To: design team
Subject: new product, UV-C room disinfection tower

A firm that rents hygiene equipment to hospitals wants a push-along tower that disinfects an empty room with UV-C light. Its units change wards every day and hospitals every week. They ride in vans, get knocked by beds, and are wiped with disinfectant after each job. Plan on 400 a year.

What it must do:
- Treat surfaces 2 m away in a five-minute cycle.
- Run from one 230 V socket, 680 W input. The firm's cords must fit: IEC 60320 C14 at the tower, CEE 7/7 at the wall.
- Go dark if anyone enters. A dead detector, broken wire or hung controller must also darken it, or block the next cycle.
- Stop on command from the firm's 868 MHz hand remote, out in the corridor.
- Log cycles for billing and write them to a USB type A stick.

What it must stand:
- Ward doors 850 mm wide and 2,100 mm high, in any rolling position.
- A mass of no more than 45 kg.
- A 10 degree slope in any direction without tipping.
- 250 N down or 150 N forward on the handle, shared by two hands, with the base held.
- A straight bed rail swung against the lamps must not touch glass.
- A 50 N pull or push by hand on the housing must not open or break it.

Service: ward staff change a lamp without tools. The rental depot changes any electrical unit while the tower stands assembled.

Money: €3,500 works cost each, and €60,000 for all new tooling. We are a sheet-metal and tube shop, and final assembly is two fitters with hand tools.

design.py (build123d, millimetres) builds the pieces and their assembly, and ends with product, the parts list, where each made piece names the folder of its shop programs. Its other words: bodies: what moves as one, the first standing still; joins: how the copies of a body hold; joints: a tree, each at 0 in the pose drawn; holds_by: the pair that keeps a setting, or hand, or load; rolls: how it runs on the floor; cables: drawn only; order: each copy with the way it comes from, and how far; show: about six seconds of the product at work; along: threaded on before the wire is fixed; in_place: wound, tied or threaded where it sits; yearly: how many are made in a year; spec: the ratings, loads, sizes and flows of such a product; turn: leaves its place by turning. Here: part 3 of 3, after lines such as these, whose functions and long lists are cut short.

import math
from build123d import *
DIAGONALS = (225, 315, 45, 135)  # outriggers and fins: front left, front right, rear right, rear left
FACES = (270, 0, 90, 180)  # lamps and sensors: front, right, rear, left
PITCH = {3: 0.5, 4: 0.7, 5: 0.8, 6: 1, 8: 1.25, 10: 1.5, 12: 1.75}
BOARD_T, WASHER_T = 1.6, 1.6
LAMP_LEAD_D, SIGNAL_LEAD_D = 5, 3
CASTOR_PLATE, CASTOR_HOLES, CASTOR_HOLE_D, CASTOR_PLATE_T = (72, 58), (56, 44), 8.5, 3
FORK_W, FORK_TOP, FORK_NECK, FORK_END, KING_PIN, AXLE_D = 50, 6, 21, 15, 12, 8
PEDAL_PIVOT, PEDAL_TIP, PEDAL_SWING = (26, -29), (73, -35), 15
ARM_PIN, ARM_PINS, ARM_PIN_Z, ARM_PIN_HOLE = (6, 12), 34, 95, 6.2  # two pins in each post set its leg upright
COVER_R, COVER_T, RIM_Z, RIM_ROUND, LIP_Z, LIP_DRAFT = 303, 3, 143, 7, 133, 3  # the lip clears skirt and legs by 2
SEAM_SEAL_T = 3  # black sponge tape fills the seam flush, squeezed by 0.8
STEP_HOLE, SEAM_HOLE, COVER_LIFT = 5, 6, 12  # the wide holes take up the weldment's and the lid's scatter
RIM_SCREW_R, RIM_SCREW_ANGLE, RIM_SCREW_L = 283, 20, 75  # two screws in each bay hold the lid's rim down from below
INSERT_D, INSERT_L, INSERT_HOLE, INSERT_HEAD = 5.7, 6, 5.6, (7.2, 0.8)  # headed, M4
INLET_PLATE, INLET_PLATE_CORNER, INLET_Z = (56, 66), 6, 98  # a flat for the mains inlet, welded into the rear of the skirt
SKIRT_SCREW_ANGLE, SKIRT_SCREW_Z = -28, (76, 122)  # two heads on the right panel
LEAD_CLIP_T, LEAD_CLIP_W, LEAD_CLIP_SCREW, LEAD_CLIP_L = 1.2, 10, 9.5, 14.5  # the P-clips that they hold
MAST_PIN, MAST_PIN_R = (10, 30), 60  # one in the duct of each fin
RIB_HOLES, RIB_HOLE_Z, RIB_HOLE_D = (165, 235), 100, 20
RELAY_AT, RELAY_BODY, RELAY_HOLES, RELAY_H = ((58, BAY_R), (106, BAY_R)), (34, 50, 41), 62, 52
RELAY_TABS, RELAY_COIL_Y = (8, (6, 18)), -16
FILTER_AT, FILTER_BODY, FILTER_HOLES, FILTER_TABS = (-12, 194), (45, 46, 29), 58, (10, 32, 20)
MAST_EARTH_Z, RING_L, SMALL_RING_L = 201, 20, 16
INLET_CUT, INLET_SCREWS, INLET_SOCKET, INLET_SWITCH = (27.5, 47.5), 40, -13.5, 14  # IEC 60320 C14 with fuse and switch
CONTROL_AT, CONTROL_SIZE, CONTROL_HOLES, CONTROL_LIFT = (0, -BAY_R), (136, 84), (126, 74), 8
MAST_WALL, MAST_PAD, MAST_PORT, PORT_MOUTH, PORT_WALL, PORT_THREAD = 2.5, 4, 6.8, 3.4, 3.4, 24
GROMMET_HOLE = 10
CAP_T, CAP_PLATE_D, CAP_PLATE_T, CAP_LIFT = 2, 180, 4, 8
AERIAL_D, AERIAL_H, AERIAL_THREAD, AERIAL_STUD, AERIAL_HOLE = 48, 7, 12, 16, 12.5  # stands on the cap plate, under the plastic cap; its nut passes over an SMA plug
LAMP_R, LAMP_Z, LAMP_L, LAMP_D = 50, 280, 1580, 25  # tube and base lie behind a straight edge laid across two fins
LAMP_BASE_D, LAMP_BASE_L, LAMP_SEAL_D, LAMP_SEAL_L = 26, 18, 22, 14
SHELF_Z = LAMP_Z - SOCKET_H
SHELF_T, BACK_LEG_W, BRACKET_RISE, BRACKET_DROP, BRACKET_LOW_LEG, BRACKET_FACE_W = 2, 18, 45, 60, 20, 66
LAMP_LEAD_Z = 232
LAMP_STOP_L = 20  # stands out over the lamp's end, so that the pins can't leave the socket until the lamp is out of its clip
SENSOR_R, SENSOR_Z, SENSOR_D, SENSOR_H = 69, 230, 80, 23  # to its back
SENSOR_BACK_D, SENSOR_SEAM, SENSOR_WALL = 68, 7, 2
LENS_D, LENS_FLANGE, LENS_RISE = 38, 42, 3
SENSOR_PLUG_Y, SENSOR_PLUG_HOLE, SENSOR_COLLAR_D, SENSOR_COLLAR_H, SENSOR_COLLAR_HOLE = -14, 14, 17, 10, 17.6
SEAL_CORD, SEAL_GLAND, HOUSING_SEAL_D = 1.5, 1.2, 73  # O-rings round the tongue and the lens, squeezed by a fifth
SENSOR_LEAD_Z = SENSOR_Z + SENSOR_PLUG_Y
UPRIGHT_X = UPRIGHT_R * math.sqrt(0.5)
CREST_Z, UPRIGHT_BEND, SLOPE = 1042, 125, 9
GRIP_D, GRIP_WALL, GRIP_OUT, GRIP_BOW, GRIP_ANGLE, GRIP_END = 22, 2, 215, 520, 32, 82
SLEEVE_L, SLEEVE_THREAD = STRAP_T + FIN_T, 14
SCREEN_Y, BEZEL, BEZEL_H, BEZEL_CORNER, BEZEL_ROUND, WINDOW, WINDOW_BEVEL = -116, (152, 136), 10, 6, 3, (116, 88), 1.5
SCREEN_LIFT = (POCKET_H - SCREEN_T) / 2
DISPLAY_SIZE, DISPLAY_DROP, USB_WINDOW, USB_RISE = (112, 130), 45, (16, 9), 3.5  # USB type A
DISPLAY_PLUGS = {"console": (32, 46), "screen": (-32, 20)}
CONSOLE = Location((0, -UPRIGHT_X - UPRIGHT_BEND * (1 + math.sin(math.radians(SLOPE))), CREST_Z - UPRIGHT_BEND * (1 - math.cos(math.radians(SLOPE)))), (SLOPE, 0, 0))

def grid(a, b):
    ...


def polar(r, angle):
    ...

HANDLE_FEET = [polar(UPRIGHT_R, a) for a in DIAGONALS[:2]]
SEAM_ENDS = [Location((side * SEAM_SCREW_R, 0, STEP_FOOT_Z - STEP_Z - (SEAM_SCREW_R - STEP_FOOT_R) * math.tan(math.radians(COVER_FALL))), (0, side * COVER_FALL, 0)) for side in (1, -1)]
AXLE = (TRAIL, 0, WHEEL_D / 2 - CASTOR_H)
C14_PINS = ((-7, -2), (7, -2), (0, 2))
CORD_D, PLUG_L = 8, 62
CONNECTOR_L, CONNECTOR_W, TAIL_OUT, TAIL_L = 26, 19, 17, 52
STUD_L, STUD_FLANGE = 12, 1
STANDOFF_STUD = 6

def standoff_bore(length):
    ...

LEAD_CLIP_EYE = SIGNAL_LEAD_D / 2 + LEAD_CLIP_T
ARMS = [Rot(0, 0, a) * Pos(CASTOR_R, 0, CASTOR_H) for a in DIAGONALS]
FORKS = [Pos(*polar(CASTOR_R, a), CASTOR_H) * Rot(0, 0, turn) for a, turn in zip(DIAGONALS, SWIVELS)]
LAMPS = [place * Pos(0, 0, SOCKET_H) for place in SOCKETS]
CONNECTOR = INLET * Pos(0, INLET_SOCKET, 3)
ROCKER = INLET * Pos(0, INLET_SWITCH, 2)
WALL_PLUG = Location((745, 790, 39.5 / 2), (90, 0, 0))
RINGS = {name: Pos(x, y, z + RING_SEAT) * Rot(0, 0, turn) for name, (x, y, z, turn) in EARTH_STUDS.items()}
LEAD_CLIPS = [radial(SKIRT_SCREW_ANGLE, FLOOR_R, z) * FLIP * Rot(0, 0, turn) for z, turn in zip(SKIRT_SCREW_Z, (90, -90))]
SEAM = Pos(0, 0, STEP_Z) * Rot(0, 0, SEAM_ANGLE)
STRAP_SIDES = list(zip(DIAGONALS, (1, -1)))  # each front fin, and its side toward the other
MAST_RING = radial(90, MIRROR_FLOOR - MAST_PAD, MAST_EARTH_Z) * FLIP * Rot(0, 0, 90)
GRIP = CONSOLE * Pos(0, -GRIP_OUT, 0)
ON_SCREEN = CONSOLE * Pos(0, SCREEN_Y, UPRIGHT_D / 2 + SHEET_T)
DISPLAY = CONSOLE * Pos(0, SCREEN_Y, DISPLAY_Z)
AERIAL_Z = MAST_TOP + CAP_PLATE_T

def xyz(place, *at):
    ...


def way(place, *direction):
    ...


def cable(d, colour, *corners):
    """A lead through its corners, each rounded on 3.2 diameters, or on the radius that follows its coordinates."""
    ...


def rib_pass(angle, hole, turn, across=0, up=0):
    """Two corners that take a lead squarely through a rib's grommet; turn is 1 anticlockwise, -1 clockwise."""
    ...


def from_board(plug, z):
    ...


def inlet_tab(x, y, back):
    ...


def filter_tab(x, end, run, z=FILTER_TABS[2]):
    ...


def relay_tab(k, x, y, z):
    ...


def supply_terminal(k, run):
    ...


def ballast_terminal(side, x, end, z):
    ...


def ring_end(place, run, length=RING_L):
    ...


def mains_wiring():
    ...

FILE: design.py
def earth_wiring():
    inlet = inlet_tab(C14_PINS[2][0], INLET_SOCKET + C14_PINS[2][1], 18)
    can = filter_tab(0, 1, RINGS["filter"].position.Y - FILTER_AT[1] - FILTER_TABS[1], FILTER_TABS[2] / 2)
    routes = [[*inlet, (-38, inlet[1][1], INLET_Z), *ring_end(RINGS["inlet"], 14)[::-1]],
              [*ring_end(RINGS["filter"], 40), *can[::-1]],
              [*ring_end(RINGS["supply"], 9), *supply_terminal(0, 20)[::-1]],
              *[[*ring_end(RINGS[name], 20), *ballast_terminal(side, 22, 1, RIB_HOLE_Z)[::-1]] for side, name in ((1, "right ballast"), (-1, "left ballast"))],
              [*ring_end(RINGS["mast"], 14), (6, 17, 85), (6, 17, 175), *ring_end(MAST_RING, 5, SMALL_RING_L)[::-1]],
              [*ring_end(RINGS["hatch"], 14), (-16, -20, 72), *ring_end(RINGS["panel"], 35)[::-1]]]  # its loop lets the panel hang down
    return [cable(2.4, "yellow green", *route) for route in routes]


def control_wiring():
    wires = [cable(1.8, colour, *supply_terminal(k, 12 - 4 * k), *rib_pass(135, 0, 1, 2 * (k + 1.5)), *rib_pass(225, 0, 1, 2 * (k + 1.5)), *from_board("supply", RIB_HOLE_Z)[::-1]) for colour, k in (("black", -1), ("red", -2))]
    for k, plug in enumerate(("first relay", "second relay")):
        up = 3 - 6 * k
        wires.append(cable(SIGNAL_LEAD_D, "grey", *from_board(plug, RIB_HOLE_Z + up), *rib_pass(315, 0, 1, 0, up), *rib_pass(45, 0, 1, 0, up), (RELAY_AT[k][0], 158, 128), *relay_tab(k, 0, RELAY_COIL_Y, 128)[::-1]))
    loop = [xyz(clip, -LEAD_CLIP_SCREW, y, LEAD_CLIP_EYE) for clip in LEAD_CLIPS for y in (20, -20)]
    for side, plug, angle, spare, z in ((1, "right fault", 315, loop, loop[-1][2]), (-1, "left fault", 225, [], RIB_HOLE_Z)):  # the right lead's spare length is clipped to the skirt
        wires.append(cable(SIGNAL_LEAD_D, "grey", *from_board(plug, RIB_HOLE_Z + 10), *rib_pass(angle, 1, side), *spare, *ballast_terminal(side, 22, -1, z)[::-1]))
    return wires


def mast_wiring():
    wires = []
    for angle, side, x, z, plug, low in ((270, 1, 4, 112, "front sensor", 130), (0, 1, -18, 102, "right sensor", 125), (90, -1, 4, 112, "rear sensor", 120), (180, -1, -18, 102, "left sensor", 125)):
        lamp, sensor, start = polar(11, angle), polar(17, angle), ballast_terminal(side, x, -1, z)
        wires.append(cable(LAMP_LEAD_D, "white", *start, (side * 150, start[1][1], z), (*lamp, z), (*lamp, LAMP_LEAD_Z), (*polar(LAMP_R, angle), LAMP_LEAD_Z), (*polar(LAMP_R, angle), SHELF_Z - SHELF_T)))
        wires.append(cable(SIGNAL_LEAD_D, "grey", *from_board(plug, low), (*sensor, low), (*sensor, SENSOR_LEAD_Z), (*polar(SENSOR_R + SENSOR_SEAM - BOARD_T, angle), SENSOR_LEAD_Z)))
    return wires + [cable(2.8, "black", *from_board("aerial", 96), (0, 0, 96), (0, 0, AERIAL_Z - AERIAL_STUD))]


def console_wiring():
    (cx, cy), (sx, sy) = DISPLAY_PLUGS["console"], DISPLAY_PLUGS["screen"]
    knee = xyz(CONSOLE, UPRIGHT_X, UPRIGHT_BEND * math.tan(math.radians(45 + SLOPE / 2)), 0)
    return [cable(4, "grey", *from_board("console", 120), (*HANDLE_FEET[1], 120), (*knee, UPRIGHT_BEND), xyz(CONSOLE, UPRIGHT_X, SCREEN_Y + cy, 0), xyz(CONSOLE, cx, SCREEN_Y + cy, 0), xyz(DISPLAY, cx, cy, BOARD_T)),
            cable(4, "grey", xyz(ON_SCREEN, sx, sy, SCREEN_LIFT - 5), xyz(DISPLAY, sx, sy, BOARD_T))]


def mains_cord():
    z, tail, end = CORD_D / 2, xyz(CONNECTOR, -TAIL_L, 0, TAIL_OUT), xyz(WALL_PLUG, 0, 0, PLUG_L)
    return cable(CORD_D, "black", tail, (*tail[:2], z, 32), (500, 275, z, 250), (640, 390, z, 300), (end[0], 620, z, 200), (end[0], end[1] - 35, end[2], 60), end)


# ---------------------------------------------------------------- product


def made(material, finish, *names, **more):
    return {name: {"folder": name.lower().replace(" ", "_"), "material": material, "finish": finish, **more} for name in names}


def standard(finish, lock="", **sizes):
    return {name.replace("_", " ") + lock: {"bought": size, "finish": finish} for name, size in sizes.items()}

def unit(bought, material, finish, grams, **more):
    return {"bought": bought, "material": material, "finish": finish, "grams": grams, **more}


def thread(male, d, z0, z1, x=0, y=0):
    return {"male": male, "d": d, "pitch": PITCH[d], "from": [x, y, z0], "to": [x, y, z1]}


def standoff_unit(d, length, metal="brass"):
    return unit(f"hexagon standoff M{d} x {length}, male and female, {metal}", metal, metal, round(0.024 * d**2 * length, 1),
                threads=[thread(True, d, 0, -STANDOFF_STUD), thread(False, d, length, length - standoff_bore(length))])


def pin_unit(d, length):
    return unit(f"slotted spring pin ISO 8752 {d} x {length}, heavy duty", "spring steel", "blackened steel", round(0.0038 * d**2 * length, 1))


def copies(name, count, first=1):
    return [f"{name}-{k}" for k in range(first, first + count)]


def locked(name, count, first=1):
    return copies(name + LOCK, count, first)


def put(names, direction, travel=40):
    return {"put": [names] if isinstance(names, str) else names, "from": list(direction), "travel": travel}


def outward(angle):
    return [*polar(1, angle), 0]


def inward(angle, by=1):
    return [*polar(-by, angle), 0]


ABOVE, BELOW = (0, 0, 1), (0, 0, -1)
LOCK = ", thread lock"  # screws with a locking patch, against the shaking as the tower rolls
STAINLESS, POLISHED, DRUM_PAINT = "stainless steel", "polished stainless steel", "#2b2d36 paint"
BRAKE_CASTOR = "hospital swivel castor with total-lock brake, 100 x 32 grey tread, plate 72 x 58, 80 kg"
PLAIN_CASTOR = "hospital swivel castor, 100 x 32 grey tread, plate 72 x 58, 80 kg"
LAMP = "UV-C germicidal lamp 254 nm, 155 W, 1580 x 25, four-pin single-ended, FEP jacket"
INLET_UNIT = "IEC appliance inlet with switch and fuse, C14, 10 A, fuse T6.3 A, screwed"
CORNERS = ("front left", "front right", "rear right", "rear left")
OUTRIGGERS = ("Front outrigger-1", "Front outrigger-2", "Right rear outrigger-1", "Left rear outrigger-1")
SKIRT = ("Skirt panel-1", "Right panel-1", "Inlet panel-1", "Skirt panel-2")
HALVES = ("Right cover-1", "Left cover-1")
CASTORS = [[f"{end} castor {part}-{k}" for part in ("plate", "fork", "wheel")] + [f"Brake pedal-{k}"] * (end == "Front") for end in ("Front", "Rear") for k in (1, 2)]
CONSOLE_UP, CONSOLE_DOWN = way(CONSOLE, 0, 0, 1), way(CONSOLE, 0, 0, -1)

product = {
    "name": "UV-C room disinfection tower",
    "yearly": 400,
    "pieces": {
        **made("mild steel S235", DRUM_PAINT, "Chassis plate", "Chassis rib", "Outrigger post", "Mast plate", "Skirt panel", "Right panel", "Inlet panel", "Inlet plate", "Seam ledge", "Rim post", "Service panel"),
        **made("ABS V0", DRUM_PAINT, "Left cover", "Right cover"),
        **made("ABS V0", "black plastic", "Lap strip", "Rim block"),
        **made("silicone", "black rubber", "Mast collar"),
        **made("aluminium 5052-H32", "aluminium", "Control tray", "Mains tray", "Ballast tray", "Cap plate"),
        **made("aluminium 6061-T6", "black anodised", "Screen bezel"),
        **made("stainless steel 304", POLISHED, "Front outrigger", "Right rear outrigger", "Left rear outrigger", "Cord hook", "Lamp bracket", "Handle foot",
               "Left upright", "Right upright", "Grip", "Console plate", "Console box"),
        **made("stainless spring steel 301", POLISHED, "Handle strap"),
        **made("rubber EPDM", "black rubber", "Tip bumper", "Strap pad"),
        **made("aluminium 6063-T6", "polished aluminium", "Mast"),
        **made("stainless spring steel 301", STAINLESS, "Lamp clip", flexible=True),
        **made("ASA", "black plastic", "Sensor back", "Sensor bezel", "Top cap"),
        **made("foam", "black foam", "Screen gasket"),
        **made("FR4", "green", "Control board", "Display board", "Sensor board"),
        **standard(STAINLESS, LOCK, Unit_screw="ISO7380 M4x6", Panel_screw="ISO7380 M4x6", Lamp_bracket_screw="ISO7380 M4x6", Clip_screw="ISO7380 M4x6", Console_screw="ISO7380 M4x6",
                   Tray_screw="ISO7380 M4x8", Box_screw="ISO7380 M3x6", Strap_screw="ISO7380 M5x10", Handle_screw="ISO7380 M6x12",
                   Outrigger_screw="ISO7380 M8x16", Mast_screw="ISO7380 M8x30", Cap_screw="ISO7380 M8x20"),
        **standard("blackened steel", Step_screw="ISO7380 M4x10", Seam_screw="ISO7380 M4x12", Skirt_screw="ISO7380 M4x12", Top_screw="ISO7380 M4x6"),
        **standard(STAINLESS, Control_board_screw="ISO7380 M3x6", Socket_screw="ISO7380 M3x12", Mast_earth_screw="ISO7380 M4x10", Inlet_screw="ISO10642 M3x8", Sensor_screw="TAPPING 2.9x19",
                   Mast_washer="ISO7089 M8", Castor_washer="ISO7089 M6", Earth_washer="ISO7089 M6", Socket_nut="ISO10511 M3", Mast_earth_nut="ISO10511 M4", Castor_nut="ISO7040 M6", Earth_nut="ISO7040 M6",
                   Aerial_nut=f"ISO4035 M{AERIAL_THREAD}", Rim_screw=f"ISO4762 M4x{RIM_SCREW_L}", Rim_washer="ISO7089 M4", Lead_clip_washer="ISO7089 M4", Lead_clip_nut="ISO10511 M4"),
        **{name: {"bought": f"ORING {bore}x{SEAL_CORD}", "material": "rubber EPDM", "finish": "black rubber"} for name, bore in (("Housing seal", HOUSING_SEAL_D), ("Lens seal", LENS_D))},
        "Strap sleeve": unit(f"sleeve nut M5 x {SLEEVE_L}, flat head 12, hexagon socket 4, stainless A2", "stainless steel 304", STAINLESS, 4.5, threads=[thread(False, 5, -SLEEVE_L, SLEEVE_THREAD - SLEEVE_L)]),
        "Cover washer": unit("sealing washer M4, 4.3 x 9 x 1.5, EPDM on a thin steel back", "rubber EPDM", "black rubber", 0.3),
        **{f"{end} seam seal": unit(f"self-adhesive closed-cell silicone sponge tape {COVER_T} x {SEAM_SEAL_T}, cut to length", "foam", "black foam", 0.6) for end in ("Front", "Rear")},
        "Rim insert": unit(f"headed heat-set insert M4 x {INSERT_L}, knurled, brass", "brass", "brass", 0.9, threads=[thread(False, 4, -INSERT_HEAD[1], INSERT_L)]),
        "Lead clip": unit("nylon P-clip 3 mm, 10 wide, M4, black", "pa6", "black plastic", 0.5, flexible=True),
        "Outrigger pin": pin_unit(*ARM_PIN),
        "Mast pin": pin_unit(*MAST_PIN),
        "Earth stud": unit("weld stud M6 x 12, ISO 13918 PT, steel 4.8, copper plated", "mild steel S235", "copper plated steel", 2.3, threads=[thread(True, 6, STUD_FLANGE, STUD_L)]),
        "Castor stud": unit("weld stud M6 x 12, ISO 13918 PT, stainless A2", "stainless steel 304", STAINLESS, 2.3, threads=[thread(True, 6, STUD_FLANGE, STUD_L)]),
        "Control standoff": standoff_unit(3, CONTROL_LIFT),
        "Box standoff": standoff_unit(3, CONTROL_LIFT),
        "Display standoff": standoff_unit(3, DISPLAY_DROP),
        "Cover standoff": standoff_unit(4, COVER_LIFT),
        "Cap standoff": standoff_unit(4, CAP_LIFT),
        "Lamp stop" + LOCK: standoff_unit(4, LAMP_STOP_L, STAINLESS),
        "Rib grommet": unit("push-in cable grommet, hole 20, bore 15, panel 4", "rubber", "black rubber", 2, flexible=True),
        # The split grommets go round the finished leads, and their holes squeeze them shut; their bores are drawn as fitted, without the slit
        **{name: unit(f"split silicone sealing grommet, hole {GROMMET_HOLE}, tight on a {d} mm lead, panel {MAST_PAD}", "silicone", "grey rubber", 0.9, flexible=True)
           for name, d in (("Lamp lead grommet", LAMP_LEAD_D), ("Sensor lead grommet", SIGNAL_LEAD_D))},
        "Sensor back grommet": unit(f"split silicone sealing grommet, plug type, hole {SENSOR_PLUG_HOLE}, tight on a {SIGNAL_LEAD_D} mm lead", "silicone", "grey rubber", 1.3, flexible=True),
        "Step grommet": unit("push-in cable grommet, hole 50, bore 42, panel 8", "rubber", "black rubber", 10, flexible=True),
        "Tube grommet": unit("push-in rubber cable bush, hole 9.5, bore 8", "rubber", "black rubber", 0.3, flexible=True),
        "Earth ring terminal": unit("uninsulated ring terminal for an M6 stud, 1.5 mm2", "copper, tinned", "tin", 1),
        "Mast ring terminal": unit("uninsulated ring terminal for an M4 screw, 1.5 mm2", "copper, tinned", "tin", 0.7),
        "Ballast": unit("electronic ballast for two UV-C lamps, 230 V, 2 x 155 W, with lamp-fault contact", "aluminium", "aluminium", 950),
        "Power relay": unit("power relay, double pole, 25 A 250 V, coil 12 V 1.9 W, flange mount", "pbt", "black plastic", 90),
        "Line filter": unit("mains line filter 250 V 6 A, tabs 6.3", "steel", "tin", 95),
        "Power supply": unit("enclosed power supply 230 V to 12 V 25 W, 2.1 A, metal case with mounting flanges", "aluminium", "aluminium", 170),
        "Mains inlet": unit(INLET_UNIT, "pa6", "black plastic", 28),
        "Mains switch rocker": unit(INLET_UNIT, "pc", "red plastic", 1.5),
        "Cord connector": unit("IEC 60320 C13 connector 10 A, right-angled, moulded on the mains cord", "pvc", "black plastic", 35),
        "Mains plug": unit("European mains plug CEE 7/7, 16 A, cord 3 x 1.5 mm2", "pvc", "black plastic", 60),
        "Front castor plate": unit(BRAKE_CASTOR, "zinc steel", "zinc steel", 140),
        "Front castor fork": unit(BRAKE_CASTOR, "pa6", "#b4b9bd plastic", 150),
        "Front castor wheel": unit(BRAKE_CASTOR, "rubber", "#62676d rubber", 160),
        "Brake pedal": unit(BRAKE_CASTOR, "pa6", "#b4b9bd plastic", 30),
        "Rear castor plate": unit(PLAIN_CASTOR, "zinc steel", "zinc steel", 140),
        "Rear castor fork": unit(PLAIN_CASTOR, "pa6", "#b4b9bd plastic", 140),
        "Rear castor wheel": unit(PLAIN_CASTOR, "rubber", "#62676d rubber", 160),
        "UV-C lamp": unit(LAMP, "quartz glass", "#dff0ff glowing glass", 300),
        "Pin base": unit(LAMP, "ceramic", "white ceramic", 18),
        "End ferrule": unit(LAMP, "aluminium", "aluminium", 5),
        "Lamp socket": unit("ceramic four-pin socket for germicidal lamps, 600 V 2 A, with leads", "ceramic", "white ceramic", 38),
        "Sensor lens": unit("Fresnel lens for a pyroelectric sensor, 38 mm dome, 100 degrees", "polyethylene", "#d5dde2 plastic", 3),
        "Test heater": unit("metal film resistor 68 ohm 0.4 W, DIN 0204, leads formed with stand-off flats", "copper, tinned", "tin", 0.15),
        "Aerial": unit("puck antenna 868 MHz, 48 x 7, M12 stud, with coax lead and SMA plug", "asa", "black plastic", 28, threads=[thread(True, AERIAL_THREAD, 0, -AERIAL_STUD)]),
        "Grip plug": unit("ribbed rubber end plug for tube dia. 22 x 2", "rubber", "black rubber", 3),
        "Touchscreen": unit("colour touchscreen module 5.7 inch, 640 x 480, serial, 12 V 3 W", "glass", "#b9c8dc plastic", 150),
        "Warning label": unit("self-adhesive polycarbonate label 130 x 28, printed: Wheel stuck? Don't push or pull harder: the tower can tip. Free the wheel first, above all at thresholds.", "pc", "yellow plastic", 1.1),
        "USB dust cap": unit("rubber dust cap for a USB type A window", "rubber", "black rubber", 1.2, flexible=True),
    },
    "bodies": {
        "frame": [],
        **{f"{corner} {part}": [castor[k + 1]] for corner, castor in zip(CORNERS, CASTORS) for k, part in enumerate(("fork", "wheel", "pedal")[:len(castor) - 1])},
        "rocker": ["Mains switch rocker-1"],
    },
    "joins": [
        # MIG fillets in the chassis, TIG on the stainless pieces, capacitor discharge at the studs
        *[[f"Chassis rib-{k}", other, "weld"] for k in (1, 2, 3, 4) for other in ("Chassis plate-1", "Mast plate-1", f"Outrigger post-{k}")],
        *[[name, "Chassis plate-1", "weld"] for name in (*copies("Outrigger post", 4), *SKIRT, *copies("Rim post", 8), *copies("Earth stud", 7))],
        ["Inlet plate-1", "Inlet panel-1", "weld"], ["Earth stud-8", "Service panel-1", "weld"],
        *[[panel, f"Outrigger post-{post % 4 + 1}", "weld"] for k, panel in enumerate(SKIRT) for post in (k, k + 1)],
        ["Seam ledge-1", "Chassis rib-3", "weld"], ["Seam ledge-2", "Chassis rib-1", "weld"],
        *[[name, f"Outrigger post-{k // 2 + 1}", "press"] for k, name in enumerate(copies("Outrigger pin", 8))],
        *[[name, "Mast plate-1", "press"] for name in copies("Mast pin", 4)],
        *[[name, "Right cover-1", "glue"] for name in copies("Lap strip", 2)],  # acrylic adhesive, before painting
        *[[name, HALVES[k // 4], "glue"] for k, name in enumerate(copies("Rim block", 8))],  # solvent cement, in a jig that matches the posts'
        *[[f"Rim insert-{k}", f"Rim block-{k}", "press"] for k in range(1, 9)],  # set with heat
        *[[f"{end} seam seal-1", "Right cover-1", "glue"] for end in ("Front", "Rear")],  # self-adhesive
        ["Mast collar-1", "Mast-1", "press"],
        *[[f"Test heater-{k}", f"Sensor board-{k}", "solder"] for k in (1, 2, 3, 4)],
        *[[f"Sensor back grommet-{k}", f"Sensor back-{k}", "press"] for k in (1, 2, 3, 4)],
        *[[stud, arm, "weld"] for k, arm in enumerate(OUTRIGGERS) for stud in copies("Castor stud", 4, 4 * k + 1)],
        *[[hook, arm, "weld"] for hook, arm in zip(copies("Cord hook", 2), OUTRIGGERS[2:])],
        *[[tube, other, "weld"] for tube, foot in zip(("Left upright-1", "Right upright-1"), copies("Handle foot", 2)) for other in (foot, "Grip-1")],
        *[[bumper, arm, "glue"] for bumper, arm in zip(copies("Tip bumper", 4), OUTRIGGERS)],
        *[[name, "Mast-1", "glue"] for name in copies("Strap pad", 2)],  # self-adhesive
        *[[name, "Touchscreen-1", "glue"] for name in copies("Screen gasket", 2)],  # self-adhesive; the bezel squeezes each by a third
        ["Warning label-1", "Console plate-1", "glue"],  # self-adhesive
        *[[name, f"Chassis rib-{k // 2 + 1}", "snap"] for k, name in enumerate(copies("Rib grommet", 8))],
        ["Step grommet-1", "Mast plate-1", "snap"],
        *[[name, "Mast-1", "snap"] for name in copies("Lamp lead grommet", 4) + copies("Sensor lead grommet", 4)],
        *[[f"Pin base-{k}", f"Lamp socket-{k}", "press"] for k in (1, 2, 3, 4)],  # no press fit: sprung contacts grip the pins, and a hand lifts the lamp out
        *[[f"Lamp clip-{k}", f"End ferrule-{k}", "clamp"] for k in (1, 2, 3, 4)],  # by the jaws' own spring, with no screw, so the ferrule can slide
        *[[name, "Grip-1", "press"] for name in copies("Grip plug", 2)],
        ["Tube grommet-1", "Right upright-1", "press"], ["Tube grommet-2", "Mast plate-1", "press"],
        ["USB dust cap-1", "Console box-1", "press"],  # pushed in and pulled out by a finger
        ["Cord connector-1", "Mains inlet-1", "press"],  # no press fit: sprung contacts grip the pins, and a hand pulls it out
    ],
    "joints": [
        *[{"name": f"{corner} swivel", "type": "hinge", "on": "frame", "moves": f"{corner} fork", "at": xyz(place, 0, 0, -FORK_TOP), "axis": [0, 0, 1]} for corner, place in zip(CORNERS, FORKS)],
        *[{"name": f"{corner} wheel", "type": "hinge", "on": f"{corner} fork", "moves": f"{corner} wheel", "at": xyz(place, *AXLE), "axis": way(place, 0, -1, 0)} for corner, place in zip(CORNERS, FORKS)],
        # A pedal also locks its swivel; that lock and the pedal's latch are inside the bought castor, and only the shoe is drawn
        *[{"name": f"{corner} brake", "type": "hinge", "on": f"{corner} fork", "moves": f"{corner} pedal", "at": xyz(place, PEDAL_PIVOT[0], 0, PEDAL_PIVOT[1]), "axis": way(place, 0, 1, 0),
           "range": [0, PEDAL_SWING], "holds_by": [castor[3], castor[1]]} for corner, place, castor in zip(CORNERS[:2], FORKS, CASTORS)],
        {"name": "mains switch", "type": "hinge", "on": "frame", "moves": "rocker", "at": xyz(ROCKER, 0, 0, 0), "axis": way(ROCKER, 0, 1, 0), "range": [0, 18], "holds_by": ["Mains switch rocker-1", "Mains inlet-1"]},
    ],
    "rolls": {"along": [0, 1, 0], "wheels": [[f"{corner} wheel", castor[2]] for corner, castor in zip(CORNERS, CASTORS)]},
    # Supply rails
    # 230 V, 3 A: cord, inlet with T6.3 A fuse and two-pole switch, line filter, both relays in series, two ballasts; each ballast feeds two lamps (0.8 A) by four-core FEP leads.
    # Earth: the inlet's lead has a chassis stud to itself; filter, supply, ballasts, mast and service panel each have their own lead to another stud. Skirt and inlet plate are welded to the chassis.
    # Trays, outriggers, mast and the handle with its console, which carries only 12 V, are screwed to the chassis on bare metal.
    # 12 V, 2.1 A: power supply, fed ahead of the relays, to the control board; from there the relay coils (0.16 A each) and, by the lead in the right upright, display board and touchscreen (0.35 A).
    # 3.3 V, 0.35 A: a converter on the control board, for its logic, the radio and the four motion sensors with their test heaters (four-core leads). The display board makes its own 5 V and 3.3 V.
    # Plugs on the control board: JST VH for the 12 V supply, XH for relay coils (two-way) and sensors (four-way), PH for the lamp-fault contacts, GH for the console; leads that share a plug share its pin-out.
    # Inputs: each ballast's lamp-fault contact by a two-core lead; the remote through the aerial's coax. There are no motors.
    # Stop: the controller drives the first relay. A latch drives the second: motion, a lost sensor or the watchdog clears it, and only a new start sets it again.
    # A sensor whose supply falls under 2.9 V, as with an open core, reads as a person. Before each cycle a heater in each sensor's view must trip the latch, and each relay alone must leave the lamps dark.
    # The tower has no stop button: it is stopped from outside the room by the hand remote, a loose accessory that is left out
    # Leads are drawn taut and without their tabs, plugs and ties
    "cables": [mains_cord(), *mains_wiring(), *earth_wiring(), *control_wiring(), *mast_wiring(), *console_wiring()],
    # The chassis, the outriggers and the handle are welded and finished before anything is fitted to them, and each lead is laid with the piece that it ends on
    # The drum stays open until mast, handle and cap are on and their leads are plugged in from above. For service the lid's halves come off again, and every unit lifts out of the standing tower.
    "order": [
        {"put": ["Chassis plate-1"]},
        put(copies("Earth stud", 7), ABOVE), put(copies("Rim post", 8), ABOVE), put(copies("Chassis rib", 4), ABOVE), put(copies("Outrigger post", 4), ABOVE, 80), put("Mast plate-1", ABOVE),
        *[put(panel, outward(a)) for panel, a in zip(SKIRT, FACES)], put("Inlet plate-1", outward(90)),
        *[put(f"Seam ledge-{k}", way(SEAM * end, 0, 0, 1)) for k, end in enumerate(SEAM_ENDS, 1)],
        put(copies("Mast pin", 4), ABOVE), put(copies("Cover standoff", 4), ABOVE), put("Step grommet-1", ABOVE), put("Tube grommet-2", BELOW, 100),
        *[put(copies("Rib grommet", 2, 2 * k + 1), outward(a - 90), 12) for k, a in enumerate(DIAGONALS)],
        put(copies("Earth washer", 7), ABOVE, 90), put(copies("Earth ring terminal", 5), ABOVE, 90), put(copies("Earth nut", 5), ABOVE, 90),
        put(copies("Skirt screw", 2), outward(SKIRT_SCREW_ANGLE)), *[put(copies(name, 2), inward(SKIRT_SCREW_ANGLE), 20) for name in ("Lead clip", "Lead clip washer", "Lead clip nut")],
        put(["Mains inlet-1", "Mains switch rocker-1"], outward(90), 50), put(copies("Inlet screw", 2), outward(90)),
        {"group": "control", "steps": [{"put": ["Control tray-1"]}, put(copies("Control standoff", 4), ABOVE), put("Control board-1", ABOVE), put(copies("Control board screw", 4), ABOVE)]},
        {"group": "mains", "steps": [{"put": ["Mains tray-1"]}, put([*copies("Power relay", 2), "Line filter-1", "Power supply-1"], ABOVE), put(locked("Unit screw", 8, 9), ABOVE)]},
        *[{"group": f"ballast {k}", "steps": [{"put": [f"Ballast tray-{k}"]}, put(f"Ballast-{k}", ABOVE), put(locked("Unit screw", 4, 4 * k - 3), ABOVE)]} for k in (1, 2)],
        *[put(f"@{name}", BELOW, 70) for name in ("control", "mains", "ballast 1", "ballast 2")], put(locked("Tray screw", 16), BELOW),
        *[step for k, (a, arm) in enumerate(zip(DIAGONALS, OUTRIGGERS)) for step in (
            {"group": f"{CORNERS[k]} outrigger", "steps": [{"put": [arm]}, put(copies("Castor stud", 4, 4 * k + 1), BELOW), *[put(f"Cord hook-{k - 1}", outward(90))] * (k > 1), put(f"Tip bumper-{k + 1}", outward(a), 50)]},
            put(copies("Outrigger pin", 2, 2 * k + 1), outward(a)), put(f"@{CORNERS[k]} outrigger", outward(a)), put(locked("Outrigger screw", 2, 2 * k + 1), outward(a)),
            put(CASTORS[k], BELOW),
            *[{"put": [name], "path": [[0, 0, -drop], [40 * v for v in way(ARMS[k], x / abs(x), y / abs(y), 0)]]}
              for piece, drop in (("Castor washer", 9.5), ("Castor nut", 8)) for name, (x, y) in zip(copies(piece, 4, 4 * k + 1), grid(*CASTOR_HOLES))])],
        *[step for k, a in enumerate(FACES, 1) for step in (
            {"group": f"sensor back {k}", "steps": [{"put": [f"Sensor back-{k}"]}, put(f"Housing seal-{k}", outward(a))]},
            {"group": f"sensor board {k}", "steps": [{"put": [f"Sensor board-{k}"]}, put(f"Test heater-{k}", outward(a))]},
            {"group": f"sensor {k}", "steps": [{"put": [f"Sensor bezel-{k}"]}, *[put(name, inward(a), 60) for name in (f"Lens seal-{k}", f"Sensor lens-{k}", f"@sensor board {k}", f"@sensor back {k}", f"Lamp bracket-{k}")],
                                               put(copies("Sensor screw", 2, 2 * k - 1), inward(a), 60), put(f"Sensor back grommet-{k}", inward(a), 60),
                                               put(f"Lamp socket-{k}", ABOVE, 60), put(copies("Socket screw", 2, 2 * k - 1), ABOVE, 60), put(copies("Socket nut", 2, 2 * k - 1), BELOW, 90)]})],
        {"group": "mast", "steps": [{"put": ["Mast-1"]}, put("Mast earth screw-1", outward(90)),
                                    *[{"put": [name], "path": [inward(90, 8), [0, 0, -70]]} for name in ("Mast ring terminal-1", "Mast earth nut-1")],
                                    *[step for k, a in enumerate(FACES, 1) for step in (
                                        put([f"Lamp lead grommet-{k}", f"Sensor lead grommet-{k}"], outward(a)), put(f"@sensor {k}", outward(a), 60), put(locked("Lamp bracket screw", 2, 2 * k - 1), outward(a), 70),
                                        put(f"Lamp clip-{k}", outward(a)), put([*locked("Clip screw", 1, k), *locked("Lamp stop", 1, k)], outward(a), 50))]]},
        put("@mast", ABOVE), put(copies("Mast washer", 4), BELOW, 110), put(locked("Mast screw", 4), BELOW, 140), put("Earth ring terminal-6", ABOVE, 90), put("Earth nut-6", ABOVE, 90),
        {"group": "screen", "steps": [{"put": ["Touchscreen-1"]}, put("Screen gasket-1", CONSOLE_DOWN), put("Screen gasket-2", CONSOLE_UP)]},
        {"group": "handle", "steps": [
            {"put": ["Grip-1"]}, put(["Left upright-1", "Right upright-1"], way(CONSOLE, 0, 1, 0)), put(copies("Handle foot", 2), BELOW),
            *[put(f"Grip plug-{k}", way(GRIP, *polar(1, turn), 0)) for k, turn in ((1, 180 - GRIP_ANGLE / 2), (2, GRIP_ANGLE / 2))],
            put("Tube grommet-1", outward(180), 15), put("Console plate-1", CONSOLE_UP), put(locked("Console screw", 2), outward(180)), put(locked("Console screw", 2, 3), outward(0)),
            put("@screen", CONSOLE_UP), put("Screen bezel-1", CONSOLE_UP), put("Warning label-1", CONSOLE_UP),
            put(copies("Display standoff", 4), CONSOLE_DOWN), put("Display board-1", CONSOLE_DOWN), put(copies("Box standoff", 4), CONSOLE_DOWN),
            put("Console box-1", CONSOLE_DOWN, 60), put(locked("Box screw", 4), CONSOLE_DOWN), put("USB dust cap-1", way(CONSOLE, 0, -1, 0), 10)]},
        *[put(f"Strap pad-{k}", outward(a)) for k, a in enumerate(DIAGONALS[:2], 1)],
        {"put": ["@handle"], "path": [[0, 0, 20], [0, -300, 0]]},
        *[{"put": locked("Handle screw", 2, 2 * k + 1), "path": [[0, 0, 30], [*polar(250, a), 0]]} for k, a in enumerate(DIAGONALS[:2])],
        *[step for k, (a, side) in enumerate(STRAP_SIDES, 1) for step in (
            put(f"Handle strap-{k}", outward(a), 70), put(copies("Strap sleeve", 2, 2 * k - 1), outward(a + 90 * side), 25), put(locked("Strap screw", 2, 2 * k - 1), outward(a - 90 * side), 15))],
        {"group": "cap", "steps": [{"put": ["Cap plate-1"]}, put("Aerial-1", ABOVE), put("Aerial nut-1", BELOW), put(copies("Cap standoff", 4), ABOVE)]},
        put("@cap", ABOVE), put(locked("Cap screw", 4), ABOVE), put("Top cap-1", ABOVE), put(copies("Top screw", 4), ABOVE),
        {"group": "panel", "steps": [{"put": ["Service panel-1"]}, *[put(f"Earth {name}-8", ABOVE) for name in ("stud", "washer", "ring terminal", "nut")]]},
        put("@panel", BELOW), put(locked("Panel screw", 4), BELOW), put("Earth ring terminal-7", ABOVE, 90), put("Earth nut-7", ABOVE, 90),
        {"put": ["Mast collar-1"], "in_place": "opened"},
        {"group": "right half", "steps": [{"put": ["Right cover-1"]}, put(copies("Lap strip", 2), BELOW), put(copies("Rim block", 4), BELOW), put(copies("Rim insert", 4), BELOW),
                                          put(["Front seam seal-1", "Rear seam seal-1"], ABOVE)]},
        {"group": "left half", "steps": [{"put": ["Left cover-1"]}, put(copies("Rim block", 4, 5), BELOW), put(copies("Rim insert", 4, 5), BELOW)]},
        *[{"put": [half], "path": [[0, 0, 21], way(SEAM, 0, side * 112, 0), [0, 0, 60], way(SEAM, 0, side * 400, 0)]} for half, side in (("@right half", -1), ("@left half", 1))],
        put(copies("Cover washer", 8), ABOVE), put(copies("Step screw", 4), ABOVE),
        *[put(copies("Seam screw", 2, 2 * k + 1), way(SEAM * end, 0, 0, 1)) for k, end in enumerate(SEAM_ENDS)],
        put(copies("Rim washer", 8), BELOW), put(copies("Rim screw", 8), BELOW, 80),
        # A lamp is leant out of its clip and from under its stop, then lifted off the socket
        *[{"put": [f"UV-C lamp-{k}", f"Pin base-{k}", f"End ferrule-{k}"], "turn": {"at": xyz(place, LAMP_BASE_D / 2 - 1, 0, 0), "axis": way(place, 0, 1, 0), "angle": 1},
           "path": [[*polar(0.16, a), 9], [*polar(70, a), 0]]} for k, (a, place) in enumerate(zip(FACES, LAMPS), 1)],
        put("Cord connector-1", outward(90)), put("Mains plug-1", ABOVE),
    ],
    "show": [
        {"move": {"roll": 500}, "seconds": 1.5},
        {"move": {f"{corner} swivel": turn for corner, turn in zip(CORNERS, (-60, 75, 120, 180))}, "seconds": 1.2},
        {"move": {"front left brake": PEDAL_SWING, "front right brake": PEDAL_SWING}, "seconds": 0.6},
        {"move": {"mains switch": 18}, "seconds": 0.4},
        {"light": True, "seconds": 2.5},
    ],
    # The loads are what handle, mast and legs bear with the base held. Free on the floor the tower rolls at 20 N, and with its wheels blocked it begins to tip at about 110 N.
    # A test heater takes 0.16 W for a few seconds, and stays under 60 C.
    "spec": {"grams": 40000, "volts": 230, "watts": 680, "hot": dict.fromkeys(copies("Test heater", 4), 60),
             "loads": [{"on": "Grip-1", "newtons": 250, "way": [0, 0, -1]}, {"on": "Grip-1", "newtons": 150, "way": [0, 1, 0]}]},
}
